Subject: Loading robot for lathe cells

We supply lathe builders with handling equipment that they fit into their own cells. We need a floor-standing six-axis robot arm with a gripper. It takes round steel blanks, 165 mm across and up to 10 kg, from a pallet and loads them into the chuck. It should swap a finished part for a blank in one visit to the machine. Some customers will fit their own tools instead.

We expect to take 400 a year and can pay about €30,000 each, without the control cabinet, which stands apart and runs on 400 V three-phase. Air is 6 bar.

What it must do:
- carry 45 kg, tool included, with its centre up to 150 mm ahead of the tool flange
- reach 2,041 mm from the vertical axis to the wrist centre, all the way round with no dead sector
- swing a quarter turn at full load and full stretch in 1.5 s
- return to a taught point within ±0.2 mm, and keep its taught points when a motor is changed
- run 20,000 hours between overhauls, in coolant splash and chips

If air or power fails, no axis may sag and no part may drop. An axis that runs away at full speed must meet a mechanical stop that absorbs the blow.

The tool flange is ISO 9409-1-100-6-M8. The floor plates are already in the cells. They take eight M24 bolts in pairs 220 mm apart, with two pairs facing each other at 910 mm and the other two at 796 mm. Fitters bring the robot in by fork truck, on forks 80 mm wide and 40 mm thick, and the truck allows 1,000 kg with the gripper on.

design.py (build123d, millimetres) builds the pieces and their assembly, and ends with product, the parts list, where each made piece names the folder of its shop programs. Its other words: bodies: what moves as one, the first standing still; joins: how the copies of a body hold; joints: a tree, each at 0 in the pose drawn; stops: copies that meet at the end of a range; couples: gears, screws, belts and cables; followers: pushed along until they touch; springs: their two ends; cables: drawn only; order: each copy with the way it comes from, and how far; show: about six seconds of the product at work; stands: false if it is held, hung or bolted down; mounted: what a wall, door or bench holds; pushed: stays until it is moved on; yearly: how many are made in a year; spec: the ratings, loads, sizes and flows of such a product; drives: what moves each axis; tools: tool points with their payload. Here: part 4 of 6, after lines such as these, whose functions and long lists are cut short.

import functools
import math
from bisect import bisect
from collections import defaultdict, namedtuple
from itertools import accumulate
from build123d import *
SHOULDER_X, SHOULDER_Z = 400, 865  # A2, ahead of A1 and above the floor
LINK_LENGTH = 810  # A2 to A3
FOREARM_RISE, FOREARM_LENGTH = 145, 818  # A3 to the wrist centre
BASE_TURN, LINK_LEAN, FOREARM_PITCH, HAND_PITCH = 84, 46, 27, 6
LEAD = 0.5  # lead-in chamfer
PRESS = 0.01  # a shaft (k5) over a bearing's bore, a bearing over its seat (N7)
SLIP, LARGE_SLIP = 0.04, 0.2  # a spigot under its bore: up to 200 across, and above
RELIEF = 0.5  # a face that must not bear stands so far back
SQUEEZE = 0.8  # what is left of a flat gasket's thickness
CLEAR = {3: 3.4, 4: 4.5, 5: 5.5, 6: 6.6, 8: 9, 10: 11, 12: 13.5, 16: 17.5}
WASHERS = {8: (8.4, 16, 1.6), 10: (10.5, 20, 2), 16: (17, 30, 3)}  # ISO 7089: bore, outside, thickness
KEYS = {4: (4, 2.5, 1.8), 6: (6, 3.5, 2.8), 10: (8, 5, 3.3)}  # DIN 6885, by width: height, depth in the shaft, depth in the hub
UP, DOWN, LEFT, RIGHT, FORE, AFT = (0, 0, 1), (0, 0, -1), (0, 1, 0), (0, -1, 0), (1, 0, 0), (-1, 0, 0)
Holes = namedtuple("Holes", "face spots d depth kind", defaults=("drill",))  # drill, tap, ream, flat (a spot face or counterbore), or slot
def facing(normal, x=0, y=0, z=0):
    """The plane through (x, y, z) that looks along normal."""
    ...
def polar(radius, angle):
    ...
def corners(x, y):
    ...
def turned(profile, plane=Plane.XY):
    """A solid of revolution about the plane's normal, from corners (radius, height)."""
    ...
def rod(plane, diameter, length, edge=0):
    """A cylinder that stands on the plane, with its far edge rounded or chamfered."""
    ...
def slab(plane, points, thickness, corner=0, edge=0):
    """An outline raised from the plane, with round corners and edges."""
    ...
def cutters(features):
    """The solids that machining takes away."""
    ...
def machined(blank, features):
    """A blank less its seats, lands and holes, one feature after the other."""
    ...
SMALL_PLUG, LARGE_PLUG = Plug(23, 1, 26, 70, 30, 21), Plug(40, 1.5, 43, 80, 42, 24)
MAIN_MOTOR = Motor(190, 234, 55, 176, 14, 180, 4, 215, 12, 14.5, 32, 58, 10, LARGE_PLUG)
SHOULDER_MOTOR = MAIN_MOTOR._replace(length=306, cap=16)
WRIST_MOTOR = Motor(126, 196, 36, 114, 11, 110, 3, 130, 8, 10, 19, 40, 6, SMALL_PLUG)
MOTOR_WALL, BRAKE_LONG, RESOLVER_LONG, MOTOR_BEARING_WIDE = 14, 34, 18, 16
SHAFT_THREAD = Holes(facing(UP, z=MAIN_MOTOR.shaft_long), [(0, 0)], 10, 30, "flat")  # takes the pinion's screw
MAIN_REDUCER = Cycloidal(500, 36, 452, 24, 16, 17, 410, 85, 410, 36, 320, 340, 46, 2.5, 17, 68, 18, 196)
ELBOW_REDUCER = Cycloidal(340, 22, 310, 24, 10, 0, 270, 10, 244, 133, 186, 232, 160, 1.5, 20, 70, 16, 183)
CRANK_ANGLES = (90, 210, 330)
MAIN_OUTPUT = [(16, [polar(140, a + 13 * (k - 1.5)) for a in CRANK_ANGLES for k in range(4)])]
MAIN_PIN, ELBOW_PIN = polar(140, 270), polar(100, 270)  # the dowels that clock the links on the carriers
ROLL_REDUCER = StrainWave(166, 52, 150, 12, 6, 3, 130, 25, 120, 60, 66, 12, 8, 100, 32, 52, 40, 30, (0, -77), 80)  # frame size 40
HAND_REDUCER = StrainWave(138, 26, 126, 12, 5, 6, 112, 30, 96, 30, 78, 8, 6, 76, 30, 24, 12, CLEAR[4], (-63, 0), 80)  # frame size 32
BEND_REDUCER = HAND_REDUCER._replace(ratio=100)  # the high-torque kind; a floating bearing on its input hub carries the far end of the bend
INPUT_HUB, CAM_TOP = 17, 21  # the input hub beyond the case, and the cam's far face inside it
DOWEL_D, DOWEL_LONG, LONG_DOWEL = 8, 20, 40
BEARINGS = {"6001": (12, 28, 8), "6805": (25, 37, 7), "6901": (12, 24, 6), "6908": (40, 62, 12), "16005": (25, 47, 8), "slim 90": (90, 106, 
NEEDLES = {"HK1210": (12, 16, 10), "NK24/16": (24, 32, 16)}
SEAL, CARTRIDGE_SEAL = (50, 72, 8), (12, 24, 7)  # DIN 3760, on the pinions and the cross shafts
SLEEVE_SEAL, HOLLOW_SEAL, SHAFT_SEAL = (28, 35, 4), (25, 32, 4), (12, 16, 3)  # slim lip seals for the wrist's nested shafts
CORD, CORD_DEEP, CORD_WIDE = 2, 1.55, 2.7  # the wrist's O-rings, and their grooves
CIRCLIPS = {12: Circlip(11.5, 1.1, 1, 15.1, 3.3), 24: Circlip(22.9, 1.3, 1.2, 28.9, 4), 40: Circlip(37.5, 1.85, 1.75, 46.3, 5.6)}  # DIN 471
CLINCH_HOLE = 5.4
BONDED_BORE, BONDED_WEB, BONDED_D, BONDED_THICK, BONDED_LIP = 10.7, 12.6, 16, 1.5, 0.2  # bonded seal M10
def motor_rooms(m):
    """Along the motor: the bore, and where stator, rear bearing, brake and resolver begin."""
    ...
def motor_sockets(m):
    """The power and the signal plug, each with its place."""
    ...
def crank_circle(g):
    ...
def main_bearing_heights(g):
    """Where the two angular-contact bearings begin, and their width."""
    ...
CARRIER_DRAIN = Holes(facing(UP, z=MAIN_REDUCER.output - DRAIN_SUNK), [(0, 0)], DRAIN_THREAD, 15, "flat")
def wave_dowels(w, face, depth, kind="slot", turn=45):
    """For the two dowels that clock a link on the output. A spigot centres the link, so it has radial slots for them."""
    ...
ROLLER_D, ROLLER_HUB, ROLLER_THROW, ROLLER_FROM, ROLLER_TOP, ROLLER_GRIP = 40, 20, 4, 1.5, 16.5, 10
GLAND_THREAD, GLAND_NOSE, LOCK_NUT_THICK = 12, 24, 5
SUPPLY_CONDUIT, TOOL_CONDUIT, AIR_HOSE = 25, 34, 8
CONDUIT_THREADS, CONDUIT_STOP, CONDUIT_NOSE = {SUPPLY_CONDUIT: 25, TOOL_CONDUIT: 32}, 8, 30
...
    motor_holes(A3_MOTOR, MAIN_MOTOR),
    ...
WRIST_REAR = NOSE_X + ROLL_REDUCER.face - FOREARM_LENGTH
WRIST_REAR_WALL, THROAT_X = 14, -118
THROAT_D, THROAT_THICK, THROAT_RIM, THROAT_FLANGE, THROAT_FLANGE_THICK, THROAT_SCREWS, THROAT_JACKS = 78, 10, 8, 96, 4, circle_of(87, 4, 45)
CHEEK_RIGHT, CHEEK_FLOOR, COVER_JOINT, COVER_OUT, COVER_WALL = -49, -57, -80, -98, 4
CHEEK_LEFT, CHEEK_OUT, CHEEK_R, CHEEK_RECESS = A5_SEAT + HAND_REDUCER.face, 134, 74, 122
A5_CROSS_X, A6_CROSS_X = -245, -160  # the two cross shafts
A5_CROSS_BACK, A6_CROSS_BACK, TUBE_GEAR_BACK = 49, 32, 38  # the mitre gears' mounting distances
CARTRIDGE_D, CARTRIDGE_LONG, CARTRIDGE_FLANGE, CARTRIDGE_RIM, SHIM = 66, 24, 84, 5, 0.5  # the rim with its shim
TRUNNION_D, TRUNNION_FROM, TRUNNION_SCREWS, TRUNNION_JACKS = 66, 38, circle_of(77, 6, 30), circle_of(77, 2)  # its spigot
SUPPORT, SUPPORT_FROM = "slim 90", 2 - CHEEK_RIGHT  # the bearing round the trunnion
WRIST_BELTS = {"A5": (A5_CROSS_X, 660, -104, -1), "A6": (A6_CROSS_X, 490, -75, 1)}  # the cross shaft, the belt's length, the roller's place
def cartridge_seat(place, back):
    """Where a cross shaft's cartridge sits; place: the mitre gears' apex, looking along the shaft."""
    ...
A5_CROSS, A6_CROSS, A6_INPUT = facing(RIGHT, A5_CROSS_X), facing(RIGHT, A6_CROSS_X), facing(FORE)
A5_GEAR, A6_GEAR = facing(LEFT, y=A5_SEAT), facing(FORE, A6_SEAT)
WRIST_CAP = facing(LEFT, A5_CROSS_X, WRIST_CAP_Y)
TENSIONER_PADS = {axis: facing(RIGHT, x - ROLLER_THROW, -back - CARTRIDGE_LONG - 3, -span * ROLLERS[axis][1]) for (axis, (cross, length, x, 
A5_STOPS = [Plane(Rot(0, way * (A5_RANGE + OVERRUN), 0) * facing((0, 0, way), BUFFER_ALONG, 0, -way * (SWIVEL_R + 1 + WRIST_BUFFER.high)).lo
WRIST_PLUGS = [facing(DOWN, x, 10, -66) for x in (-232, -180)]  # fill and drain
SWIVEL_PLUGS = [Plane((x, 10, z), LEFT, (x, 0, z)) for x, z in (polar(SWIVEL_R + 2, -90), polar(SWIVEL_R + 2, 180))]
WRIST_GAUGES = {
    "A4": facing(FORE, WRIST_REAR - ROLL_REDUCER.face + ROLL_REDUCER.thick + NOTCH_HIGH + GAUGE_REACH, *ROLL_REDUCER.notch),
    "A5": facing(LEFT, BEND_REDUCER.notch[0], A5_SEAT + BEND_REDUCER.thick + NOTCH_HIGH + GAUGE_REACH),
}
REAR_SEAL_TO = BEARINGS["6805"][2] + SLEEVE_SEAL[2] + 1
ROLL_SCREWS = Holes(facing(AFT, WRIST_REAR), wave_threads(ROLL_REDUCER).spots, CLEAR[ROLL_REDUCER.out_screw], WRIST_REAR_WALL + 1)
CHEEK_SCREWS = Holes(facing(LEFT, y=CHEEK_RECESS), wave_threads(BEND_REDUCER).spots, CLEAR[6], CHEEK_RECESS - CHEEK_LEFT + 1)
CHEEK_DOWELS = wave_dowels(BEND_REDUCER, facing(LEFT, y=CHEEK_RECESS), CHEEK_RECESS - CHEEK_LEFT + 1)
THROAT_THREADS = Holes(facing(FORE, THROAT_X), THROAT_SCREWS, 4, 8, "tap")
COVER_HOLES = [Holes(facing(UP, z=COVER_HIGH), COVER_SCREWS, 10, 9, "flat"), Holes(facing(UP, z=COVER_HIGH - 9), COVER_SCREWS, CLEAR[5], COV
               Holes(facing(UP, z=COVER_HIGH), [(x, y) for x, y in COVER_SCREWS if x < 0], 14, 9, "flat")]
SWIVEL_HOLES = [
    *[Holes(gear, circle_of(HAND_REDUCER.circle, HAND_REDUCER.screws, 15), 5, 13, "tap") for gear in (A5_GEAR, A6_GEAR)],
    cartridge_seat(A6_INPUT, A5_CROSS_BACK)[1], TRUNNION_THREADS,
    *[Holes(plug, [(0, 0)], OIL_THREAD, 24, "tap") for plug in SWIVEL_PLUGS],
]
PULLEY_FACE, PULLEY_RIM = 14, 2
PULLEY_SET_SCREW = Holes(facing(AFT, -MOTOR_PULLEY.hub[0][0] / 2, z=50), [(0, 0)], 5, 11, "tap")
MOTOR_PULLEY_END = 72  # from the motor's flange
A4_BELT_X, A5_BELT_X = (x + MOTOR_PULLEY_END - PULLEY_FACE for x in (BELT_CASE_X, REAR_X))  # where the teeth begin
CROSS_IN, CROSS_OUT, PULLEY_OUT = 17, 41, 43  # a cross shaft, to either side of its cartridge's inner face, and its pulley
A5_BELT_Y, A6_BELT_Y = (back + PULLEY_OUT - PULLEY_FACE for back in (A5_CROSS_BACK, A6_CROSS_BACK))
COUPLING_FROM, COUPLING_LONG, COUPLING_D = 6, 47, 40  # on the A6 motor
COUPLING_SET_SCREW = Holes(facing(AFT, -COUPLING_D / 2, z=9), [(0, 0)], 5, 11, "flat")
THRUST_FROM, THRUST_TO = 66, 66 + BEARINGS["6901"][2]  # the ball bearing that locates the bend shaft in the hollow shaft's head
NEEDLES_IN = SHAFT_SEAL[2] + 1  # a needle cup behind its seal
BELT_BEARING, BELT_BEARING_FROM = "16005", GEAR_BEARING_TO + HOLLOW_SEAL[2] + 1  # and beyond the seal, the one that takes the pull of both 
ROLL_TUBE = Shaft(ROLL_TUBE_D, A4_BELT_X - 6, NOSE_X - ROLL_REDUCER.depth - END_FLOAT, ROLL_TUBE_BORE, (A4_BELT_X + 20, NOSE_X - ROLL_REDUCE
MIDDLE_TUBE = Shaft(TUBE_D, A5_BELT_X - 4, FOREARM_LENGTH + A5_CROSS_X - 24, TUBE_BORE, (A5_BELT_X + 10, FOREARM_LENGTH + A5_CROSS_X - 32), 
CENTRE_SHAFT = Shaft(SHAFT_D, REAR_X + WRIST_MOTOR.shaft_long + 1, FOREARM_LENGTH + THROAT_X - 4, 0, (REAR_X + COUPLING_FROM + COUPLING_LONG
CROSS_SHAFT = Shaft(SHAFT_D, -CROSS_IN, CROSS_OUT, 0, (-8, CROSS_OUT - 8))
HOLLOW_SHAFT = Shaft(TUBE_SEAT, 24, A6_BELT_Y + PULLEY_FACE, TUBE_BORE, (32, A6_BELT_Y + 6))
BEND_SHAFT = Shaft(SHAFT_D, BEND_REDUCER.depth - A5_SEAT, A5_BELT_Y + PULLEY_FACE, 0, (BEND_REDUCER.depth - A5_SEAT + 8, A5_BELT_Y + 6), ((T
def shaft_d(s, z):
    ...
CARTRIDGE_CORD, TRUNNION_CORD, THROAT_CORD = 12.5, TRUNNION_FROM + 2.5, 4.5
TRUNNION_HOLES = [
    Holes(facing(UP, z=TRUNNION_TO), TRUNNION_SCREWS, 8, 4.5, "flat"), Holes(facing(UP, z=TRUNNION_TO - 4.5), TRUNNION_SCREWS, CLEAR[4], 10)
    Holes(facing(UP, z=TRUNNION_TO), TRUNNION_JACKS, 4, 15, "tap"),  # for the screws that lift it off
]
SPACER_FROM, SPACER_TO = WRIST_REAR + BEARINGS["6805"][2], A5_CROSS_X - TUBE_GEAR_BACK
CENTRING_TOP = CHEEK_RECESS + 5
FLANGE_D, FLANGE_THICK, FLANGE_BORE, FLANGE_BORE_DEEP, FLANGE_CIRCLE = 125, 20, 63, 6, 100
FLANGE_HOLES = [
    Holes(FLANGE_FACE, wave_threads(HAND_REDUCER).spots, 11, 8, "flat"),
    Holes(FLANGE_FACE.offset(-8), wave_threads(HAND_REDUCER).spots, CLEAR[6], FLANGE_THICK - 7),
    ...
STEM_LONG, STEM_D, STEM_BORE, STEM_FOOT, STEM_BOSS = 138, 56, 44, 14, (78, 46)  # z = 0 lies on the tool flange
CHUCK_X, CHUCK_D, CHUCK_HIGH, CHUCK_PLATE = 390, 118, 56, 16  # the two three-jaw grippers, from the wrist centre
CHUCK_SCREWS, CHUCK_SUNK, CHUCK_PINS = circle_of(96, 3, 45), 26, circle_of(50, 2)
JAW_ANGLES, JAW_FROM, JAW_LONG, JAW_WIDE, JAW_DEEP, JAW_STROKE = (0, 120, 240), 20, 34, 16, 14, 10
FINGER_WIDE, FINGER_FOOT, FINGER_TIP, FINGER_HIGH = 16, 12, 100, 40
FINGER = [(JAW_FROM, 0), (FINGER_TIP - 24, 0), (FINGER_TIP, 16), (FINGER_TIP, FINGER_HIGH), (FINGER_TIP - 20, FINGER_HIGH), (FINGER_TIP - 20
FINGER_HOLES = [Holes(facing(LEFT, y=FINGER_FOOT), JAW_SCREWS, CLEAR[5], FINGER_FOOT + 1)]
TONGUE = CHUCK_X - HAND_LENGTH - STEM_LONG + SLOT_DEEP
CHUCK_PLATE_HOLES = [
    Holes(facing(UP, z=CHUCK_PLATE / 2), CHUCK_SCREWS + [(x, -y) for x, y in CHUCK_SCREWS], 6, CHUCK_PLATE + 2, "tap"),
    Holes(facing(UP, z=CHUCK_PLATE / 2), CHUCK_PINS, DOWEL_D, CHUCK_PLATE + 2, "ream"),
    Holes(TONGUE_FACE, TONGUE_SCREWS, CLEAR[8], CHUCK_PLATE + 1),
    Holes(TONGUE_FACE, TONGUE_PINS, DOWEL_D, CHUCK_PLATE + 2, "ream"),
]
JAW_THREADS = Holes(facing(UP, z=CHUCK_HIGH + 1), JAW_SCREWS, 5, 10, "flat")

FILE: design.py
def plate_outline():
    with BuildSketch() as shape:
        Circle(CHUCK_D / 2)
        Rectangle(TONGUE, STEM_D - 4, align=(Align.MAX, Align.CENTER))
        fillet([v for v in shape.vertices() if -TONGUE < v.X < 0], 10)
    return shape.sketch


def make_gripper_plate():
    with BuildPart() as plate:
        extrude(plate_outline(), amount=CHUCK_PLATE / 2, both=True)
    return machined(plate.part, CHUCK_PLATE_HOLES)


def jaw_bar(start, end, play):
    """A base jaw's T section, along x."""
    neck, foot, low = JAW_WIDE / 2 + play, JAW_WIDE / 2 + 3 + play, CHUCK_HIGH - JAW_DEEP - play
    half = [(foot, low), (foot, low + 6 + 2 * play), (neck, low + 6 + 2 * play), (neck, CHUCK_HIGH + 1)]
    return slab(facing(FORE, start), half + [(-y, z) for y, z in half[::-1]], end - start)


def jaw_hook(stroke, play):
    """The lug that the piston's wedge moves, and that ends the stroke."""
    return slab(facing(UP, z=CHUCK_HIGH - JAW_DEEP - 8 - play), [(x, way * (4 + play)) for x, way in ((JAW_FROM + 2, -1), (JAW_FROM + 12 + stroke, -1), (JAW_FROM + 12 + stroke, 1), (JAW_FROM + 2, 1))], 9)


def make_chuck_body():
    r = CHUCK_D / 2
    with BuildPart() as body:
        add(turned([(0, 0), (r - 1, 0), (r, 1), (r, 22), (r - 0.6, 23), (r, 24), (r, CHUCK_HIGH - 1), (r - 1, CHUCK_HIGH), (0, CHUCK_HIGH)]))
        for angle in JAW_ANGLES:
            add([jaw_bar(JAW_FROM, r + 1, 0.03).rotate(Axis.Z, angle), jaw_hook(JAW_STROKE, 0.03).rotate(Axis.Z, angle)], mode=Mode.SUBTRACT)
        add(cutters([Holes(facing(UP, z=CHUCK_HIGH), CHUCK_SCREWS, 11, CHUCK_SUNK, "flat")]), mode=Mode.SUBTRACT)
        add(cutters([Holes(facing(UP, z=CHUCK_HIGH), CHUCK_SCREWS, CLEAR[6], CHUCK_HIGH, "flat")]), mode=Mode.SUBTRACT)
        add(cutters([Holes(facing(DOWN), CHUCK_PINS, DOWEL_D + SLIP, (LONG_DOWEL - CHUCK_PLATE) / 2 + 1, "flat")]), mode=Mode.SUBTRACT)
    return body.part


def make_chuck_jaw():
    return machined(jaw_bar(JAW_FROM, JAW_FROM + JAW_LONG, 0) + jaw_hook(0, 0), [JAW_THREADS])


def make_finger():
    """Lying on its side: x outward, y up from the jaw."""
    return machined(slab(facing(UP, z=-FINGER_WIDE / 2), FINGER, FINGER_WIDE), FINGER_HOLES)


# ---------------------------------------------------------------- valve box on the arm: z = 0 is its underside
VALVE_BOX_LONG, VALVE_BOX_WIDE, VALVE_BOX_HIGH, SHEET, BEND_R, LID_LIP, LID_PLAY = 490, 197, 95, 2, 2, 20, 2.3  # the play keeps the lid's bends off its gasket
VALVE_LID_LONG, VALVE_LID_WIDE = VALVE_BOX_LONG + 2 * (SHEET + LID_PLAY), VALVE_BOX_WIDE + 2 * (SHEET + LID_PLAY)
VALVE_BOX_SCREWS = [(x - VALVE_BOX_X, y - VALVE_BOX_Y) for x, y in VALVE_BOX_FEET]
VALVE_BOX_GLANDS = [(-58, 56, SUPPLY_CONDUIT), (58, 46, TOOL_CONDUIT)]  # y, z and the conduit, on the front
VALVE_LID_TOP = VALVE_BOX_HIGH + BEND_R + SHEET  # the squeezed gasket is as thick as the bend's radius
LID_BLOCK_DEEP, LID_BLOCK_WIDE, LID_BLOCK_HIGH, LID_BLOCK_Y, LID_BLOCK_SCREW_DOWN, LID_COLLAR = 16, 18, 29, 84, 22, 8  # in each corner a block takes a lid screw
VALVE_LID_SPOTS = corners(VALVE_BOX_LONG / 2 - SHEET - LID_BLOCK_DEEP / 2, LID_BLOCK_Y)
VALVES_X, VALVES_LONG, VALVES_WIDE, VALVES_HIGH, VALVES_SCREWS = 40, 120, 70, 55, [(-52, 0), (52, 0)]
VALVE_PORTS, PORT_HIGH = [(-24, AIR_HOSE), *[(y, 6) for y in (-9, 2, 13, 24)]], 11  # push-in: the supply, and two lines to each gripper
VALVE_BOX_HOLES = [  # for the valve block's clinch nuts, then for the screws of the lid blocks
    Holes(facing(UP, VALVES_X, z=SHEET), VALVES_SCREWS, CLINCH_HOLE, SHEET, "flat"),
    *[Holes(facing(way, way[0] * VALVE_BOX_LONG / 2, z=VALVE_BOX_HIGH - LID_BLOCK_SCREW_DOWN), [(LID_BLOCK_Y, 0), (-LID_BLOCK_Y, 0)], CLEAR[4], SHEET, "flat") for way in (FORE, AFT)],
]


def tray(long, wide, high):
    """A sheet with four walls folded up; the long ones close the corners above the bends."""
    bend = SHEET + BEND_R
    wall = lambda half: [(0, 0), (half, 0, bend), (half, high), (half - SHEET, high), (half - SHEET, SHEET, BEND_R), (0, SHEET)]
    with BuildPart() as sheet:
        for way in (1, -1):
            add(slab(Plane.XZ.offset(bend - wide / 2), [(way * x, *rest) for x, *rest in wall(long / 2)], wide - 2 * bend))
            add(slab(Plane.YZ.offset(bend - long / 2), [(way * y, *rest) for y, *rest in wall(wide / 2)], long - 2 * bend))
            add(slab(facing(UP, y=way * (wide - SHEET) / 2, z=bend + SHEET), corners(long / 2, SHEET / 2), high - bend - SHEET))
            add(slab(facing(UP, way * (long - SHEET) / 2, z=bend + SHEET), corners(SHEET / 2, wide / 2 - SHEET - 0.2), high - bend - SHEET))  # up to the long walls, for the weld
    return sheet.part


def make_valve_box():
    holes = [Holes(facing(UP, z=SHEET), VALVE_BOX_SCREWS, CLEAR[8], SHEET, "flat"), *[Holes(facing(FORE, VALVE_BOX_LONG / 2), [(y, z)], CONDUIT_THREADS[conduit], SHEET, "flat") for y, z, conduit in VALVE_BOX_GLANDS]]
    return machined(tray(VALVE_BOX_LONG, VALVE_BOX_WIDE, VALVE_BOX_HIGH), holes + VALVE_BOX_HOLES)


def make_valve_lid():
    """Upside down."""
    holes = [Holes(facing(UP, z=SHEET), VALVE_LID_SPOTS, CLEAR[4], SHEET, "flat")]
    return machined(tray(VALVE_LID_LONG, VALVE_LID_WIDE, LID_LIP), holes)


def make_valve_gasket():
    """Foam, as thick as the lid leaves it."""
    with BuildPart() as gasket:
        with BuildSketch():
            Rectangle(VALVE_BOX_LONG, VALVE_BOX_WIDE)
            Rectangle(VALVE_BOX_LONG - 2 * (SHEET + LID_BLOCK_DEEP), VALVE_BOX_WIDE - 20, mode=Mode.SUBTRACT)
            with Locations(*VALVE_LID_SPOTS):
                Circle(LID_COLLAR / 2 + 0.5, mode=Mode.SUBTRACT)
        extrude(amount=BEND_R)
    return gasket.part


def make_lid_block():
    """It bears on the box's end wall at x = 0, its shoulder level with the rim; the collar stops the lid."""
    shoulder = facing(UP, -LID_BLOCK_DEEP / 2)
    with BuildPart() as block:
        add(slab(shoulder.offset(-LID_BLOCK_HIGH), corners(LID_BLOCK_DEEP / 2, LID_BLOCK_WIDE / 2), LID_BLOCK_HIGH))
        add(rod(shoulder.offset(-1), LID_COLLAR, BEND_R + 1))
    return machined(block.part, [Holes(shoulder.offset(BEND_R), [(0, 0)], 4, 12, "tap"), Holes(facing(FORE, z=-LID_BLOCK_SCREW_DOWN), [(0, 0)], 4, 7, "tap")])


def make_valve_block():
    """Two 5/2 valves with a coil at each end, and the pressure switch, on a manifold with a check valve in its inlet."""
    with BuildPart() as block:
        add(slab(Plane.XY, corners(VALVES_LONG / 2, VALVES_WIDE / 2), 20, 3))
        for y in (-21, 21):
            add(slab(facing(UP, y=y, z=20), corners(42, 11), VALVES_HIGH - 28, 2))
            add([slab(facing(UP, x, y, VALVES_HIGH - 8), corners(12, 10), 8, 2) for x in (-28, 28)])
        add(rod(facing(UP, z=20), 16, 24, 2))
        add(cutters([Holes(facing(UP, z=20), VALVES_SCREWS, CLEAR[4], 20, "flat")]), mode=Mode.SUBTRACT)
        add(cutters([Holes(facing(FORE, VALVES_LONG / 2), [(y, PORT_HIGH)], d, 5, "flat") for y, d in VALVE_PORTS]), mode=Mode.SUBTRACT)
    return block.part


# ---------------------------------------------------------------- where everything sits, in the order of assembly
BASE = Rot(0, 0, BASE_TURN)
COLUMN = Location()
LINK = Pos(SHOULDER_X, 0, SHOULDER_Z) * Rot(0, -LINK_LEAN, 0)
ARM = LINK * Pos(0, 0, LINK_LENGTH) * Rot(0, LINK_LEAN - FOREARM_PITCH, 0)
WRIST = ARM * Pos(FOREARM_LENGTH, 0, FOREARM_RISE)
HAND = WRIST * Rot(0, -HAND_PITCH, 0)
FOREARM = ARM * facing(FORE, z=FOREARM_RISE).location
BEND = WRIST * facing(RIGHT).location
FLANGE = HAND * A6_GEAR.offset(HAND_REDUCER.face).location
STEM = FLANGE * Pos(0, 0, FLANGE_THICK)
GRIPPER = HAND * Pos(CHUCK_X, 0, 0)
CHUCKS = {"upper": GRIPPER * Pos(0, 0, CHUCK_PLATE / 2), "lower": GRIPPER * Rot(180, 0, 0) * Pos(0, 0, CHUCK_PLATE / 2)}
VALVE_BOX = ARM * Pos(VALVE_BOX_X, VALVE_BOX_Y, VALVE_BOX_Z)
CONNECTOR_PLATE = BASE * Plane((PORTAL_X, 0, 0), RIGHT, AFT).location
POWER_BOX, DATA_BOX = (BASE * place for place in BOX_PLACES)
FLIP = Rot(180, 0, 0)
POWER_LID = POWER_BOX * Pos(0, 0, BOX_HIGH + SQUEEZE * GASKET)
EARTH_LUGS = {
    "base": BASE * BASE_EARTH.location, "column": COLUMN_EARTH.location, "link arm": LINK * LINK_EARTH.location * Rot(0, 0, -90),
    "box": POWER_BOX * BOX_EARTH.location * Rot(0, 0, -60), "lid": POWER_LID * LID_EARTH.location, "plate": CONNECTOR_PLATE * Pos(*PLATE_EARTH) * FLIP * Rot(0, 0, 90),
}
STOP_RUN = BASE * Rot(0, 0, DOG_ANGLE + 180)
A1_DRAIN = [BASE * A1_GEAR.location * CARRIER_DRAIN.face.location, BASE * BASE_DRAIN.offset(-DRAIN_BOSS).location * FLIP]  # the nipples at the hose's two ends
GAUGES = {"A1": ("column", COLUMN_GAUGES[0].location), "A2": ("column", COLUMN_GAUGES[1].location), "A3": ("arm", ARM * ARM_GAUGES[0].location), **{axis: ("wrist", WRIST * gauge.location) for axis, gauge in WRIST_GAUGES.items()}}
MOTORS = {
    "A1": A1_MOTOR.location * Rot(0, 0, -90), "A2": A2_MOTOR.location * Rot(0, 0, -90), "A3": ARM * A3_MOTOR.location * Rot(0, 0, 180),
    "A4": ARM * A4_MOTOR.location, "A5": ARM * A5_MOTOR.location, "A6": ARM * A6_MOTOR.location,
}
MOTOR_KINDS = {"Main motor": MAIN_MOTOR, "Shoulder motor": SHOULDER_MOTOR, "Wrist motor": WRIST_MOTOR}
MOTOR_OF = {"A1": "Main motor", "A2": "Shoulder motor", "A3": "Main motor", "A4": "Wrist motor", "A5": "Wrist motor", "A6": "Wrist motor"}

PLACES, BODIES, JOINS, AXLES = defaultdict(list), defaultdict(list, base=[]), [], {}


def point(place, x=0, y=0, z=0):
    return [round(v, 3) for v in (place * Pos(x, y, z)).position]


def way(place, direction=UP):
    return [round(v, 6) for v in (place * Pos(*direction)).position - place.position]


def copies(piece, body, *places, tight_in=(), glued_to=()):
    """Notes new copies of a piece and gives their names; tight_in, glued_to: what each is pressed into or onto, and glued to."""
    names = [f"{piece}-{len(PLACES[piece]) + k + 1}" for k in range(len(places))]
    PLACES[piece] += places
    BODIES[body] += names
    JOINS.extend([name, other, join] for name in names for others, join in ((tight_in, "press"), (glued_to, "glue")) for other in others)
    return names


def put(names, place=COLUMN, travel=0, direction=UP):
    return {"put": names, "from": way(place, direction), "travel": travel} if travel else {"put": names}


def fit(piece, body, place, travel, direction=UP, tight_in=(), glued_to=()):
    """One copy, brought in along a direction of its own."""
    return put(copies(piece, body, place, tight_in=tight_in, glued_to=glued_to), place, travel, direction)


def group(name, steps, place, travel, direction=UP):
    return [{"group": name, "steps": steps}, put([f"@{name}"], place, travel, direction)]


def screws(size, length, body, frame, holes, lift=0, painted=False):
    """A screw in each hole, its head lift above the holes' face."""
    face = frame * holes.face.location
    return put(copies(f"Screw M{size}x{length}" + " painted" * painted, body, *[face * Pos(*spot, lift) for spot in holes.spots]), face, length + 2)


def washed(size, length, body, frame, holes, painted=False, aside=0):
    """Washers, then their screws. aside: the washers come in so much further out, past a motor's sockets."""
    face = frame * holes.face.location
    names = copies(f"Washer M{size}" + " painted" * painted, body, *[face * Pos(*spot) for spot in holes.spots])
    singly = [{"put": [name], "path": [way(face, move) for move in ((0, 0, length), tuple(aside * Vector(spot).normalized()), (0, 0, 280))]} for name, spot in zip(names, holes.spots)]
    return [*(singly if aside else [put(names, face, 10)]), screws(size, length, body, frame, holes, WASHERS[size][2], painted)]


def dowels(body, frame, holes, seat, sunk, travel):
    """Pressed into a reducer's output, their tapped ends so far under the holes' face."""
    face = frame * holes.face.location
    return put(copies("Pull dowel", body, *[face * Pos(*spot, -sunk - DOWEL_LONG) for spot in holes.spots], tight_in=seat), face, travel)


def clinch_nuts(body, frame, holes, sheet):
    """Pressed into the far side of a sheet."""
    face = frame * holes.face.location
    return put(copies("Clinch nut", body, *[face * Pos(*spot, -holes.depth) * FLIP for spot in holes.spots], tight_in=[sheet]), face, 5, DOWN)


def earth(lug, body, length, *path):
    """A lead's lug, screwed onto a spot that is left bare of paint."""
    place = EARTH_LUGS[lug]
    return [{"put": copies(piece, body, place * Pos(0, 0, z)), "path": [way(place, move) for move in path]} for piece, z in (("Earth lug", 0), (f"Screw M6x{length}", PALM_THICK))]


def last(piece):
    return [f"{piece}-{len(PLACES[piece])}"]


def bearing(name, place, outer_body, inner_body, seat, direction):
    rings = copies(f"Outer ring {name}", outer_body, place, tight_in=seat) + copies(f"Inner ring {name}", inner_body, place)
    return put(rings, place, 30, direction)


def in_two_bearings(piece, body, place, pair, housing, housing_body, turn=0):
    """No press goes through the balls: the upper bearing goes onto the shaft by its inner ring, and with it into the housing by its outer ring; the lower one goes on by both rings."""
    shaft = copies(piece, body, place * Rot(0, 0, turn))
    lower, upper = (bearing(name, place * Pos(0, 0, z), housing_body, body, housing, DOWN) | {"travel": 50} for name, z in pair)
    JOINS.extend([*shaft, step["put"][1], "press"] for step in (lower, upper))
    return [*group(f"{body} with bearing", [put(shaft), upper], place, 60), lower]


def key(body, place, shaft, z, out=0):
    """A key, laid in from the side; out: it first comes so far along the shaft."""
    names = copies("Key", body, place * Pos(shaft_d(shaft, z) / 2 - KEYS[4][1], 0, z))
    return {"put": names, "path": [[4 * v for v in way(place, FORE)], [out * v for v in way(place)]]} if out else put(names, place, 10, FORE)


def circlip(body, place, shaft, k, travel):
    """Opened with pliers, and brought along the shaft."""
    z, side = shaft.clips[k]
    return fit(f"Circlip {shaft.d}", body, place * Pos(0, 0, z - CIRCLIPS[shaft.d].thick * (side < 0)), abs(travel), UP if travel > 0 else DOWN)


def seal(kind, body, place, seat, travel, direction=UP):
    """A lip seal; place: its back, looking at the oil."""
    return fit(f"Shaft seal {kind[0]}x{kind[1]}", body, place, travel, direction, seat)


def cord(bore, body, place, start):
    """An O-ring, stretched into its groove."""
    return {"put": copies(f"O-ring {bore}", body, place * Pos(0, 0, start + CORD_WIDE / 2)), "in_place": "opened"}


def notch(body, place, seat):
    return fit("Notch pin", body, place, 12, tight_in=seat)


def wave_notch(w, body, case, kind):
    return notch(body, case * Pos(*w.notch, w.thick) * Rot(0, 0, 90 * (w.notch[0] == 0)), last(f"{kind} case"))


def gauge(axis):
    """The cartridge with its sprung pin, screwed in."""
    body, place = GAUGES[axis]
    pin = f"{axis} gauge"
    steps = [put(copies("Gauge cartridge", body, place)), fit("Gauge spring", body, place * Pos(0, 0, SPRING_SEAT), 30), fit("Gauge pin", pin, place, 55), fit("E-clip", pin, place * Pos(0, 0, PIN_CLIP_Z), 8, AFT)]
    AXLES[pin] = [step["put"][0] for step in steps]
    return group(pin, steps, place, 30)


def collar(body, place, travel=10):
    """Two half shells, drawn together round the cable insert and the hose's end, then screwed down."""
    halves, name = (place, place * Rot(0, 0, 180)), f"collar {len(PLACES['Cable insert']) + 1}"
    steps = [put(copies("Cable insert", body, place)), *[fit("Hose collar", body, half, 40, LEFT) for half in halves], *[screws(5, 30, body, half, COLLAR_HOLES[3], painted=True) for half in halves]]
    return [*group(name, steps, place, travel), screws(6, 35, body, place, COLLAR_HOLES[1]._replace(spots=COLLAR_SCREWS), painted=True)]


def gasket(piece, body, place):
    return fit(piece, body, place * Pos(0, 0, (SQUEEZE - 1) * GASKET / 2), 30)


def glands(body, face, spots, wall):
    """Each with its lock nut behind the wall."""
    return [fit(piece, body, face * Pos(x, y) * turn, 20) for x, y, thread, fitting in spots
            for piece, turn in ((fitting or f"Gland M{thread}", Rot(0, 0, 200 * (fitting == "Air elbow"))), (f"Lock nut M{thread}", Pos(0, 0, -wall) * FLIP))]


def motor(axis, body):
    kind, place = MOTOR_OF[axis], MOTORS[axis]
    rear, brake, resolver = motor_rooms(MOTOR_KINDS[kind])[2:]
    parts = {"housing": [0], "stator": [0], "bearing": [-MOTOR_BEARING_WIDE - 6, rear], "brake": [brake], "resolver": [resolver]}
    fixed = [name for part, heights in parts.items() for name in copies(f"{kind} {part}", body, *[place * Pos(0, 0, z) for z in heights])]
    AXLES[axis] = last(f"{kind} stator") + copies(f"{kind} rotor", f"{axis} rotor", FOREARM * Pos(0, 0, REAR_X) if axis == "A6" else place)
    return put(fixed + AXLES[axis][1:])


def mount_motor(axis, body, on_shaft):
    """The motor, fitted aside with what on_shaft gives and its plugs, then its four screws."""
    m, place = MOTOR_KINDS[MOTOR_OF[axis]], MOTORS[axis]
    steps = [motor(axis, body), *on_shaft(), *[fit("Motor plug" if plug == SMALL_PLUG else "Large motor plug", body, place * socket, 15) for plug, socket in motor_sockets(m)]]
    if m == WRIST_MOTOR:
        return [*group(f"{axis} motor", steps, place, 90, DOWN), *washed(m.screw, 25, body, ARM * MOTOR_SEATS[axis].offset(-m.flange).location, motor_holes(Plane.XY, m), aside=3)]
    return [*group(f"{axis} motor", steps, place, 200, DOWN), screws(m.screw, 30, body, place, motor_holes(Plane.XY, m), m.flange)]


def main_motor(axis, body, housing, pinion, g, length):
    place, rotor, end = MOTORS[axis], f"{axis} rotor", pinion_teeth(g)[1]
    bonded = lambda: put([name for part in ("ring", "lip") for name in copies(f"Bonded seal {part}", rotor, place * Pos(0, 0, end))], place, 10)  # keeps the oil out of the pinion's bore
    on_shaft = lambda: [fit(pinion, rotor, place, 60), bonded(), screws(SHAFT_THREAD.d, length, rotor, place, SHAFT_THREAD, end + BONDED_THICK - MAIN_MOTOR.shaft_long)]
    return [fit("Shaft seal", body, place * Pos(0, 0, SEAL_DEEP - SEAL[2]), 30, DOWN, [housing]), *mount_motor(axis, body, on_shaft)]


def cycloidal(kind, g, axis, case, case_body, carrier, carrier_body):
    """The whole reducer; each crank's gear is turned to mesh with the motor's pinion."""
    low, high, wide = main_bearing_heights(g)
    names = copies(f"{kind} case", case_body, case) + copies(f"{kind} carrier", carrier_body, carrier)
    names += copies(f"{kind} bearing", case_body, case * Pos(0, 0, low), case * Pos(0, 0, high))
    names += copies(f"{kind} seal", case_body, case * Pos(0, 0, high + wide + 2)) + copies(f"{kind} O-ring", case_body, case * Pos(0, 0, -5))
    turn = (MOTORS[axis].inverse() * carrier).orientation.Z
    for k, angle in enumerate(CRANK_ANGLES, 1):
        place = carrier * Rot(0, 0, angle) * Pos(crank_circle(g), 0, 0) * Rot(0, 0, 180 + (180 + g.sun * (angle + turn)) / g.planet)
        names += copies(f"{kind} crank", f"{axis} crank {k}", place)
        AXLES[f"{axis} crank {k}"] = (place, carrier_body, names[-1], names[1 if axis == "A2" else 0])
    return put(names, case, g.depth + 30)


def strain_wave(kind, case, case_body, output, output_body, generator, generator_body):
    names = copies(f"{kind} case", case_body, case) + copies(f"{kind} output", output_body, output) + copies(f"{kind} generator", generator_body, generator)
    return put(names, case, 60)


def generator_screw(body, case, travel):
    """Holds a wave generator against its shaft's end."""
    return fit("Screw M4x30", body, case * Pos(0, 0, CAM_TOP - HAND_REDUCER.depth), travel)


def cross_shaft(name, apex, back, gear, body, housing_body, housing_frame, housing_plane, pulley=True, turn=0):
    """A cartridge with its seal, bearings, shaft, mitre gear and pulley, screwed into its seat over a shim."""
    place, wide = apex * Pos(0, 0, back), BEARINGS["6001"][2]
    turned_place = place * Rot(0, 0, turn)
    steps = [put(copies("Bearing cartridge", housing_body, place)), fit("Cartridge shim", housing_body, place * Pos(0, 0, CARTRIDGE_LONG - CARTRIDGE_RIM), 25, DOWN), cord(CARTRIDGE_D, housing_body, place, CARTRIDGE_CORD)]
    steps += [seal(CARTRIDGE_SEAL, housing_body, place * Pos(0, 0, (CARTRIDGE_LONG + CARTRIDGE_SEAL[2]) / 2) * FLIP, last("Bearing cartridge"), 20, DOWN)]
    steps += in_two_bearings("Cross shaft", body, place, [("6001", 0), ("6001", CARTRIDGE_LONG - wide)], last("Bearing cartridge"), housing_body, turn)
    steps += [key(body, turned_place, CROSS_SHAFT, z) for z in CROSS_SHAFT.keys]
    steps += [fit(gear, body, apex * Rot(0, 0, turn), 30, DOWN, glued_to=last("Cross shaft"))]
    if pulley:
        steps += [fit("Wrist pulley", body, turned_place * Pos(0, 0, PULLEY_OUT) * FLIP, 30, DOWN, glued_to=last("Cross shaft"))]
    return [*group(name, steps, place, 80), screws(4, 12, housing_body, housing_frame, cartridge_seat(housing_plane, back)[1], CARTRIDGE_RIM)]


def junction_box(piece, place, entry, inside):
    steps = [put(copies(piece, "base", place)), fit(entry, "base", place * Pos(BOX_WINDOW_X, 0, 0), 120, tight_in=[f"{piece}-1"]), *inside()]
    return [*group(piece.lower(), steps, place, 20), screws(6, 20, "base", place, BOX_HOLES[1]._replace(face=facing(UP, z=BOX_WALL)))]


def box_lid(place, under=list):
    lid = place * Pos(0, 0, BOX_HIGH + SQUEEZE * GASKET)
    steps = [put(copies("Box lid", "base", lid)), *under()]
    return [gasket("Lid gasket", "base", place * Pos(0, 0, BOX_HIGH)), *(group("earthed lid", steps, lid, 20) if steps[1:] else [put(steps[0]["put"], lid, 20)]), screws(5, 20, "base", lid, LID_HOLES[1])]


def harness_clamp(body, face, lift):
    """Grips the ends of both tubes in the trough."""
    return [fit("Harness clamp", body, face * Rot(90, 0, 0) * Pos(0, 0, -CLAMP_THICK / 2), lift, LEFT), fit("Clamp plate", body, face * Pos(0, 0, CLAMP_HIGH), 10), screws(6, 60, body, face, Holes(Plane.XY, CLAMP_SCREWS, 6, 0), CLAMP_HIGH + PLATE_THICK)]


def dress(body, frame, plugs, mouth):
    """Oil plugs and the hose collar of a casting."""
    return [*[fit("Oil plug", body, frame * plug.location, 16) for plug in plugs], *collar(body, frame * mouth.location)]


def carrier_pin(kind, g, body, carrier, spot):
    return fit("Dowel", body, carrier * Pos(*spot, g.output - DOWEL_LONG / 2), 14, tight_in=last(f"{kind} carrier"))

def pedestal():
    """Column and base, joined by the A1 reducer."""
    gear, dog = A1_GEAR.location, A1_GEAR.offset(MAIN_REDUCER.thick).location * Rot(0, 0, -DOG_ANGLE)
    under_dog = lambda x, y: min(math.dist((x, y), polar(MAIN_REDUCER.circle / 2, math.degrees(math.atan2(v, u)) - DOG_ANGLE)) for u, v in DOG_SCREWS) < 1
    flange = COLUMN_HOLES[0]._replace(spots=[spot for spot in COLUMN_HOLES[0].spots if not under_dog(*spot)])
    base = lambda: [
        put(copies("Base frame", "base", BASE)), notch("base", BASE * BASE_NOTCH.location * Rot(0, 0, math.degrees(math.atan2(*A1_GAUGE[::-1]))), ["Base frame-1"]),
        fit("Hose nipple", "base", A1_DRAIN[1], 16), fit("Oil plug", "base", BASE * BASE_DRAIN.location, 16),
        put(copies("Trailing stop", "trailing stop", STOP_RUN * TRAILER), BASE, 120),
    ]
    return [
        put(copies("Rotating column", "column", COLUMN)),
        *dress("column", COLUMN, COLUMN_PLUGS, COLUMN_COLLAR),
        *earth("column", "column", 10, (0, 0, 300)),
        *harness_clamp("column", HANGER.location, 20),
        fit("Buffer", "column", back_of(A2_HORN).location, 25),
        cycloidal("Main reducer", MAIN_REDUCER, "A1", gear, "column", BASE * gear, "base"),
        screws(16, 40, "column", COLUMN, flange, MAIN_REDUCER.thick - MAIN_REDUCER.sunk),
        fit("Stop dog", "column", dog, 10), screws(16, 80, "column", dog, DOG_HOLES[1]),
        carrier_pin("Main reducer", MAIN_REDUCER, "base", BASE * gear, MAIN_PIN), fit("Hose nipple", "base", A1_DRAIN[0], 16),
        *group("base", base(), BASE, 150, DOWN),
        screws(16, 50, "base", BASE, Holes(facing(DOWN, z=PEDESTAL_TOP - HUB_WALL), MAIN_OUTPUT[0][1], 16, 0)),
        *gauge("A1"), *gauge("A2"),
    ]


def link_arm():
    """With its buffers and notches, and what holds the hoses inside it."""
    steps = [put(copies("Link arm", "link arm", LINK)), fit("Buffer", "link arm", LINK * STOP_LUG.location, 25)]
    steps += [fit("Elbow buffer", "link arm", LINK * face.location * Pos(*spot), 25) for face in FOLD_FACES for spot in FOLD_SPOTS]
    steps += [notch("link arm", LINK * place.location, ["Link arm-1"]) for place in LINK_NOTCHES]
    for shelf, deep, supply in SHELVES:
        steps += [fit("Grommet", "link arm", LINK * shelf.shift_origin((*supply, shelf.origin.Z)).location * FLIP, 420, DOWN, ["Link arm-1"]), *collar("link arm", LINK * shelf.location, 450)]
    return steps


def shoulder():
    gear, carrier = A2_GEAR.location, LINK * facing(RIGHT, y=A2_SEAT).location
    cover = LINK * facing(RIGHT, y=HUB_COVER_Y).location
    return [
        cycloidal("Main reducer", MAIN_REDUCER, "A2", gear, "column", carrier, "link arm"),
        screws(16, 40, "column", COLUMN, COLUMN_HOLES[1], MAIN_REDUCER.thick - MAIN_REDUCER.sunk),
        carrier_pin("Main reducer", MAIN_REDUCER, "link arm", carrier, MAIN_PIN), fit("Oil plug", "link arm", carrier * CARRIER_DRAIN.face.location, 20),
        *main_motor("A1", "column", "Rotating column-1", "Main pinion", MAIN_REDUCER, 70),
        *main_motor("A2", "column", "Rotating column-1", "Main pinion", MAIN_REDUCER, 70),
        *group("link arm", link_arm(), LINK, 100, RIGHT),
        *[step | {"travel": 300} for step in washed(16, 50, "link arm", LINK, LINK_HOLES[0])],
        {"put": copies("Hub cover", "link arm", cover), "path": [[60 * v for v in way(cover)], [-380 * v for v in way(LINK)]]},
        screws(5, 12, "link arm", cover, Holes(Plane.XY, HUB_COVER_SCREWS, 5, 0), COVER_THICK, True) | {"travel": 300},
        *earth("link arm", "link arm", 10, (0, 0, 300)),
        *[fit(piece, "link arm", LINK * seat.location, 10, glued_to=["Link arm-1"]) for piece, seat in (("Window cover", WINDOW), ("Name plate", HATCH))],  # on adhesive tape, so that they peel off
    ]


def elbow():
    carrier = LINK * facing(RIGHT, y=A3_SEAT, z=LINK_LENGTH).location
    arm = [
        put(copies("Arm", "arm", ARM)),
        *dress("arm", ARM, ARM_PLUGS, SNOUT), *gauge("A3"), fit("Small oil plug", "arm", ARM * NOSE_PLUG.location, 16),
        cycloidal("Elbow reducer", ELBOW_REDUCER, "A3", ARM * A3_GEAR.location, "arm", carrier, "link arm"),
        screws(10, 40, "arm", ARM, ARM_HOLES[0], ELBOW_REDUCER.thick, True),
        carrier_pin("Elbow reducer", ELBOW_REDUCER, "link arm", carrier, ELBOW_PIN),
    ]
    return [
        *group("arm", arm, ARM, 180, LEFT),
        *washed(10, 45, "link arm", LINK, LINK_HOLES[1], True),
        *washed(16, 55, "link arm", LINK, LINK_HOLES[2], True),
        *main_motor("A3", "arm", "Arm-1", "Elbow pinion", ELBOW_REDUCER, 130),
    ]


def forearm():
    """The roll tube stays in the arm. The wrist, with the A4 reducer and its two inner shafts, draws off it once the tube pulley's circlip is out."""
    along = lambda x: FOREARM * Pos(0, 0, x)
    gear = lambda x, back: WRIST * Plane((x, 0, 0), LEFT, back).location
    nose, rear, wall = ARM * A4_GEAR.location, FOREARM_LENGTH + WRIST_REAR, ARM * BEARING_WALL.location
    steps = [bearing("6908", along(BEARING_WALL_X), "arm", "A4 input", ["Arm-1"], DOWN) | {"travel": 130}]
    steps += [fit("Bearing retainer", "arm", wall, 130), screws(4, 10, "arm", wall, Holes(Plane.XY, RETAINER_SCREWS, 4, 0), RETAINER_THICK) | {"travel": 130}]
    tube = [put(copies("Roll tube", "A4 input", FOREARM, tight_in=last("Inner ring 6908"))), fit("Needle bearing 24", "A4 input", along(ROLL_TUBE.start), 20, DOWN, ["Roll tube-1"]), key("A4 input", FOREARM, ROLL_TUBE, ROLL_TUBE.keys[1])]
    steps += [*group("roll tube", tube, FOREARM, 600), key("A4 input", FOREARM, ROLL_TUBE, ROLL_TUBE.keys[0], -130), fit("Roll pulley", "A4 input", along(A4_BELT_X), 130, DOWN), circlip("A4 input", FOREARM, ROLL_TUBE, 0, -100)]
    reducer = [put(strain_wave("Roll reducer", nose, "arm", nose, "wrist", nose, "A4 input")["put"])]  # on the bench, its output screwed to the press's fixture
    reducer += [dowels("wrist", nose, wave_dowels(ROLL_REDUCER, facing(UP, z=ROLL_REDUCER.face), 0), last("Roll reducer output"), -DOWEL_LONG / 2, 14)]
    steps += [*group("roll reducer", reducer, nose, 60), screws(6, 65, "arm", ARM, ARM_HOLES[2], ROLL_REDUCER.thick - ROLL_REDUCER.sunk, True), wave_notch(ROLL_REDUCER, "arm", nose, "Roll reducer")]
    body = [put(copies("Wrist body", "wrist", WRIST)), seal(SLEEVE_SEAL, "wrist", along(rear + REAR_SEAL_TO - SLEEVE_SEAL[2]), ["Wrist body-1"], 20, DOWN), bearing("6805", along(rear), "wrist", "A5 tube", ["Wrist body-1"], DOWN)]
    body += [*[fit("Small oil plug", "wrist", WRIST * plug.location, 16) for plug in WRIST_PLUGS], *[fit("Wrist buffer", "wrist", WRIST * stop.location, 25) for stop in A5_STOPS], *gauge("A4")]
    steps += group("wrist body", body, FOREARM, 30)
    inside = WRIST * facing(FORE, WRIST_REAR + WRIST_REAR_WALL).location
    for x, y in ROLL_SCREWS.spots:  # each goes in through the throat, halfway between its middle and the hole, and then aside to its hole
        steps += [{"put": copies(f"Screw M{ROLL_REDUCER.out_screw}x30", "wrist", inside * Pos(x, y)), "path": [way(inside, move) for move in ((0, 0, 32), (-x / 2, -y / 2, 0), (0, 0, 360))]}]
    cup = NEEDLES["HK1210"][2]
    tube = [put(copies("Middle tube", "A5 tube", FOREARM, tight_in=last("Inner ring 6805")))]
    tube += [fit("Steady bush", "A5 tube", along((MIDDLE_TUBE.start + MIDDLE_TUBE.end) / 2), 360, glued_to=["Middle tube-1"])]
    tube += [fit("Needle bearing 12", "A5 tube", along(x), 20, side, ["Middle tube-1"]) for x, side in ((MIDDLE_TUBE.start, DOWN), (MIDDLE_TUBE.end - NEEDLES_IN - cup, UP))]
    tube += [seal(SHAFT_SEAL, "A5 tube", along(MIDDLE_TUBE.end - LEAD - SHAFT_SEAL[2]), ["Middle tube-1"], 10), fit("Spacer sleeve", "A5 tube", along(FOREARM_LENGTH + SPACER_FROM), 40, glued_to=["Middle tube-1"])]
    tube += [key("A5 tube", FOREARM, MIDDLE_TUBE, MIDDLE_TUBE.keys[1]), fit("Tube gear", "A5 tube", gear(A5_CROSS_X, AFT), 30, DOWN, glued_to=["Middle tube-1"])]
    steps += [*group("middle tube", tube, FOREARM, 1060), circlip("A5 tube", FOREARM, MIDDLE_TUBE, 1, -100), key("A5 tube", FOREARM, MIDDLE_TUBE, MIDDLE_TUBE.keys[0], -100)]
    steps += [fit("Tube pulley", "A5 tube", along(A5_BELT_X), 100, DOWN), circlip("A5 tube", FOREARM, MIDDLE_TUBE, 0, -80)]
    shaft = [put(copies("Centre shaft", "A6 rotor", FOREARM)), key("A6 rotor", FOREARM, CENTRE_SHAFT, CENTRE_SHAFT.keys[1]), fit("Small gear", "A6 rotor", gear(A6_CROSS_X, FORE), 40, glued_to=["Centre shaft-1"])]
    steps += [*group("centre shaft", shaft, FOREARM, 1080), key("A6 rotor", FOREARM, CENTRE_SHAFT, CENTRE_SHAFT.keys[0], -70)]
    throat = along(FOREARM_LENGTH + THROAT_X - THROAT_THICK)
    cover = [put(copies("Throat cover", "wrist", throat)), cord(THROAT_D, "wrist", throat, THROAT_CORD), bearing("6901", throat, "wrist", "A6 rotor", ["Throat cover-1"], DOWN)]
    JOINS.append(["Inner ring 6901-1", "Centre shaft-1", "press"])
    steps += [*group("throat cover", cover, FOREARM, 220), screws(4, 10, "wrist", WRIST, THROAT_THREADS, THROAT_FLANGE_THICK, True)]
    for axis, x, turn in (("A5", A5_BELT_X, -90), ("A4", A4_BELT_X, 0)):
        pulley = MOTORS[axis] * Pos(0, 0, MOTOR_PULLEY_END) * FLIP
        steps += [{"put": copies(f"{axis} motor belt", "arm", along(x + PULLEY_FACE / 2) * Rot(0, 0, turn)), "in_place": "threaded"}]  # folded, and passed in through the A6 motor's opening
        steps += mount_motor(axis, "arm", lambda: [fit("Motor pulley", f"{axis} rotor", pulley, 50, DOWN), set_screw(f"{axis} rotor", pulley, PULLEY_SET_SCREW)])
    coupling = along(REAR_X + COUPLING_FROM)  # rotor, coupling and centre shaft count as one body
    return steps + mount_motor("A6", "arm", lambda: [fit("Coupling", "A6 rotor", coupling, 50), set_screw("A6 rotor", coupling, COUPLING_SET_SCREW)])


def set_screw(body, hub, holes):
    """Its tip bears on a wrist motor's shaft."""
    return fit("Set screw", body, hub * holes.face.offset(8 + holes.face.origin.X + (WRIST_MOTOR.shaft + PRESS) / 2).location, 12)


def wrist_belt(axis, y):
    """The belt, then the eccentric roller that takes up its slack."""
    cross, length, x, span = WRIST_BELTS[axis]
    place = WRIST * TENSIONER_PADS[axis].location
    AXLES[f"{axis} roller"] = (place * Pos(ROLLER_THROW, 0, 0),)
    return [
        fit(f"{axis} wrist belt", "wrist", BEND * Pos(cross, 0, y + PULLEY_FACE / 2) * Rot(90 + 90 * span, 0, 0), 40, (0, 0, -span)),
        {"put": copies("Tensioner arm", "wrist", place) + copies("Tensioner roller", f"{axis} roller", *AXLES[f"{axis} roller"]), "path": [way(BEND, (0, 2 * span, 0)), way(BEND, (0, 0, 40))]},
        screws(6, 20, "wrist", place, Holes(Plane.XY, [(0, 0)], 6, 0), ROLLER_GRIP),
    ]


def trunnion():
    """A unit of its own, with the A6 hollow shaft and the bend shaft in it."""
    hollow = "A6 hollow shaft"
    steps = [put(copies("Trunnion", "swivel", HAND * facing(RIGHT).location, tight_in=[f"Inner ring {SUPPORT}-1"])), cord(TRUNNION_D, "swivel", BEND, TRUNNION_CORD)]
    steps += [seal(HOLLOW_SEAL, "swivel", BEND * Pos(0, 0, BELT_BEARING_FROM - RELIEF) * FLIP, ["Trunnion-1"], 20, DOWN)]
    steps += in_two_bearings("Hollow shaft", hollow, BEND, [("6805", TRUNNION_FROM), (BELT_BEARING, BELT_BEARING_FROM)], ["Trunnion-1"], "swivel")
    steps += [key(hollow, BEND, HOLLOW_SHAFT, HOLLOW_SHAFT.keys[0]), key(hollow, BEND, HOLLOW_SHAFT, HOLLOW_SHAFT.keys[1], 20)]
    steps += [fit("Tube gear", hollow, BEND, 30, DOWN, glued_to=["Hollow shaft-1"]), fit("Hollow pulley", hollow, BEND * Pos(0, 0, A6_BELT_Y + PULLEY_FACE) * FLIP, 30, DOWN, glued_to=["Hollow shaft-1"])]
    steps += [fit("Needle bearing 12", hollow, BEND * Pos(0, 0, HOLLOW_SHAFT.start + NEEDLES_IN), 20, DOWN, ["Hollow shaft-1"]), seal(SHAFT_SEAL, hollow, BEND * Pos(0, 0, HOLLOW_SHAFT.start + LEAD + SHAFT_SEAL[2]) * FLIP, ["Hollow shaft-1"], 10)]
    shaft = [put(copies("Bend shaft", "A5 input", BEND)), circlip("A5 input", BEND, BEND_SHAFT, 0, 30), bearing("6901", BEND * Pos(0, 0, THRUST_FROM), hollow, "A5 input", ["Hollow shaft-1"], UP), circlip("A5 input", BEND, BEND_SHAFT, 1, 25)]
    JOINS.append([*last("Inner ring 6901"), "Bend shaft-1", "press"])
    return steps + [*group("bend shaft", shaft, BEND, 120), fit("Snap ring", hollow, BEND * Pos(0, 0, THRUST_TO), 25), *[key("A5 input", BEND, BEND_SHAFT, z) for z in BEND_SHAFT.keys]]


def hand():
    """The swivel housing with both reducers, then its place in the fork and the belts."""
    a5, a6, turned_input = HAND * A5_GEAR.location, HAND * A6_GEAR.location, Rot(0, 0, HAND_PITCH)
    grip, fork, cover = HAND_REDUCER.thick - HAND_REDUCER.sunk, WRIST * A5_GEAR.location, BEND * Pos(0, 0, SQUEEZE * GASKET - COVER_JOINT)
    swivel = [
        put(copies("Swivel housing", "swivel", HAND)), *[fit("Small oil plug", "swivel", HAND * plug.location, 16) for plug in SWIVEL_PLUGS],
        *cross_shaft("A6 input", HAND * A6_INPUT.location, A5_CROSS_BACK, "Large gear", "A6 input", "swivel", HAND, A6_INPUT, False, HAND_PITCH),
        strain_wave("Hand reducer", a6, "swivel", a6, "flange", a6 * turned_input, "A6 input"), generator_screw("A6 input", a6, 75),
        screws(5, 30, "swivel", HAND, SWIVEL_HOLES[1], grip, True), wave_notch(HAND_REDUCER, "swivel", a6, "Hand reducer"),
        fit("Tool flange", "flange", FLANGE, 20),
        dowels("flange", FLANGE, FLANGE_HOLES[4], last("Hand reducer output"), FLANGE_THICK - DOWEL_LONG / 2, 34),
        screws(6, 25, "flange", FLANGE, FLANGE_HOLES[1]),
        strain_wave("Bend reducer", a5, "swivel", fork, "wrist", fork, "A5 input"),
        screws(5, 30, "swivel", HAND, SWIVEL_HOLES[0], grip, True), wave_notch(BEND_REDUCER, "swivel", a5, "Bend reducer"),
    ]
    return [
        *cross_shaft("A5 cross shaft", WRIST * A5_CROSS.location, A5_CROSS_BACK, "Large gear", "A5 cross shaft", "wrist", WRIST, A5_CROSS),
        *cross_shaft("A6 cross shaft", WRIST * A6_CROSS.location, A6_CROSS_BACK, "Small gear", "A6 cross shaft", "wrist", WRIST, A6_CROSS, turn=45),
        bearing(SUPPORT, BEND * Pos(0, 0, SUPPORT_FROM), "wrist", "swivel", ["Wrist body-1"], UP) | {"travel": 50},
        *group("hand", swivel, WRIST, 170, FORE),
        fit("Centring plug", "wrist", WRIST * facing(LEFT).location, 50, glued_to=["Wrist body-1"]),
        dowels("wrist", WRIST, CHEEK_DOWELS, last("Bend reducer output"), CHEEK_RECESS - CHEEK_LEFT - DOWEL_LONG / 2, 50),
        screws(6, 35, "wrist", WRIST, CHEEK_SCREWS, painted=True), *gauge("A5"),
        *group("trunnion", trunnion(), BEND, 140), screws(4, 16, "swivel", HAND * facing(RIGHT).location, TRUNNION_HOLES[1]),
        generator_screw("A5 input", fork, 110), fit("Small oil plug", "wrist", WRIST * facing(LEFT, y=CENTRING_TOP).location, 16),
        *wrist_belt("A6", A6_BELT_Y),
        fit("Wrist pulley", "A5 input", BEND * Pos(0, 0, A5_BELT_Y + PULLEY_FACE) * FLIP, 30, DOWN, glued_to=["Bend shaft-1"]),
        *wrist_belt("A5", A5_BELT_Y),
        gasket("Cover gasket", "wrist", BEND * Pos(0, 0, -COVER_JOINT)), fit("Side cover", "wrist", cover, 30), screws(5, 20, "wrist", cover, COVER_HOLES[1], painted=True),
        fit("Wrist cap", "wrist", WRIST * WRIST_CAP.location, 20, tight_in=["Wrist body-1"]),
    ]

def fittings():
    """Caps, the connector bay, and what holds the supply hose."""
    steps = [*[fit("Arm cap", "arm", ARM * cap.location, 20, tight_in=["Arm-1"]) for cap in (BELT_CAP, SIDE_CAP)], fit("Conduit elbow", "arm", ARM * PIPE.location, 30)]
    bracket, bay = BRACKET.location, BAY.location
    socket = bay * Pos(*BAY_SOCKET, PLATE_THICK) * Rot(0, 0, 90)
    holes = Holes(facing(UP, z=PLATE_THICK), BAY_SOCKET_SCREWS, CLINCH_HOLE, PLATE_THICK)
    plate = [put(copies("Bay plate", "column", bay)), clinch_nuts("column", bay, holes, "Bay plate-1"), fit("Bay socket", "column", socket, 20), screws(4, 10, "column", bay, holes, 4)]
    plate += glands("column", bay * Pos(0, 0, PLATE_THICK), [(*BAY_ELBOW, 20, "Air elbow"), (*BAY_GLAND, 20, None)], PLATE_THICK)
    return steps + [
        *group("bay plate", plate, bay, 30), screws(6, 12, "column", COLUMN, COLUMN_HOLES[4], PLATE_THICK),
        fit("Hose bracket", "column", bracket, 10), screws(6, 16, "column", COLUMN, COLUMN_HOLES[6], BRACKET_THICK),
        fit("Hose holder", "column", bracket * Pos(HOLDER_X, 0, BRACKET_THICK), 10), screws(4, 50, "column", bracket, BRACKET_HOLES[0], HOLDER_SIDE),
    ]


def electrics():
    """Harness clamp, earth, shroud, connector plate and the two junction boxes."""
    middle = BASE * Pos(0, 0, SHROUD_MID)
    plate = [put(copies("Connector plate", "base", CONNECTOR_PLATE)), *glands("base", CONNECTOR_PLATE * Pos(0, 0, PLATE_THICK), [(*PLATE_ELBOW, 20, "Air elbow"), (*PLATE_GLAND, 20, None)], PLATE_THICK)]
    side, board = BOX_SIDE.location, DATA_BOX * Pos(0, 0, BOX_WALL + BOARD_STANDOFF)
    stud = EARTH_LUGS["plate"]
    plate += [fit("Screw M6x12", "base", stud * Pos(0, 0, -PLATE_THICK) * FLIP, 14), fit("Earth lug", "base", stud, 12), fit("Nut M6", "base", stud * Pos(0, 0, PALM_THICK), 12)]
    blank = lambda y: [fit("Blanking plug", "base", DATA_BOX * side * Pos(y, 0, GLAND_NOSE), 20, tight_in=last("Gland M20"))] if y else []
    power = lambda: [fit("Motor socket", "base", POWER_BOX * side, 20), screws(4, 10, "base", POWER_BOX, POWER_BOX_HOLES[2], 4), *earth("box", "base", 8, (0, 0, 100))]
    data = lambda: [step for y, thread in DATA_PORTS for step in glands("base", DATA_BOX * side, [(y, 0, thread, None)], SIDE_WALL) + blank(y)]
    return [
        *harness_clamp("base", BASE * CLAMP.location, 50),
        *earth("base", "base", 10, (0, 0, 40), (-120, 0, 0)),
        *[fit("Shroud", "base", middle * turn, 200, (*polar(1, (SHROUD_FROM + SHROUD_TO) / 2), 0)) for turn in (Rot(0, 0, 0), FLIP)],
        *[screws(8, 12, "base", BASE, holes, SHROUD_THICK) for holes in BASE_HOLES[6:6 + len(SHROUD_SCREWS)]],
        *group("connector plate", plate, CONNECTOR_PLATE, 30),
        screws(6, 12, "base", CONNECTOR_PLATE, Holes(Plane.XY, PLATE_SCREWS, 6, 0), PLATE_THICK),
        *junction_box("Power box", POWER_BOX, "Power cable entry", power), *box_lid(POWER_BOX, lambda: earth("lid", "base", 8, (0, 0, 20))),
        *junction_box("Data box", DATA_BOX, "Data cable entry", data),
        put(copies("Standoff", "base", *[DATA_BOX * Pos(*spot, BOX_WALL) for spot in BOARD_SCREWS]), DATA_BOX, 110),
        fit("Resolver board", "base", board, 80), screws(3, 8, "base", board, Holes(Plane.XY, BOARD_SCREWS, 3, 0), BOARD_THICK),
        *box_lid(DATA_BOX),
    ]
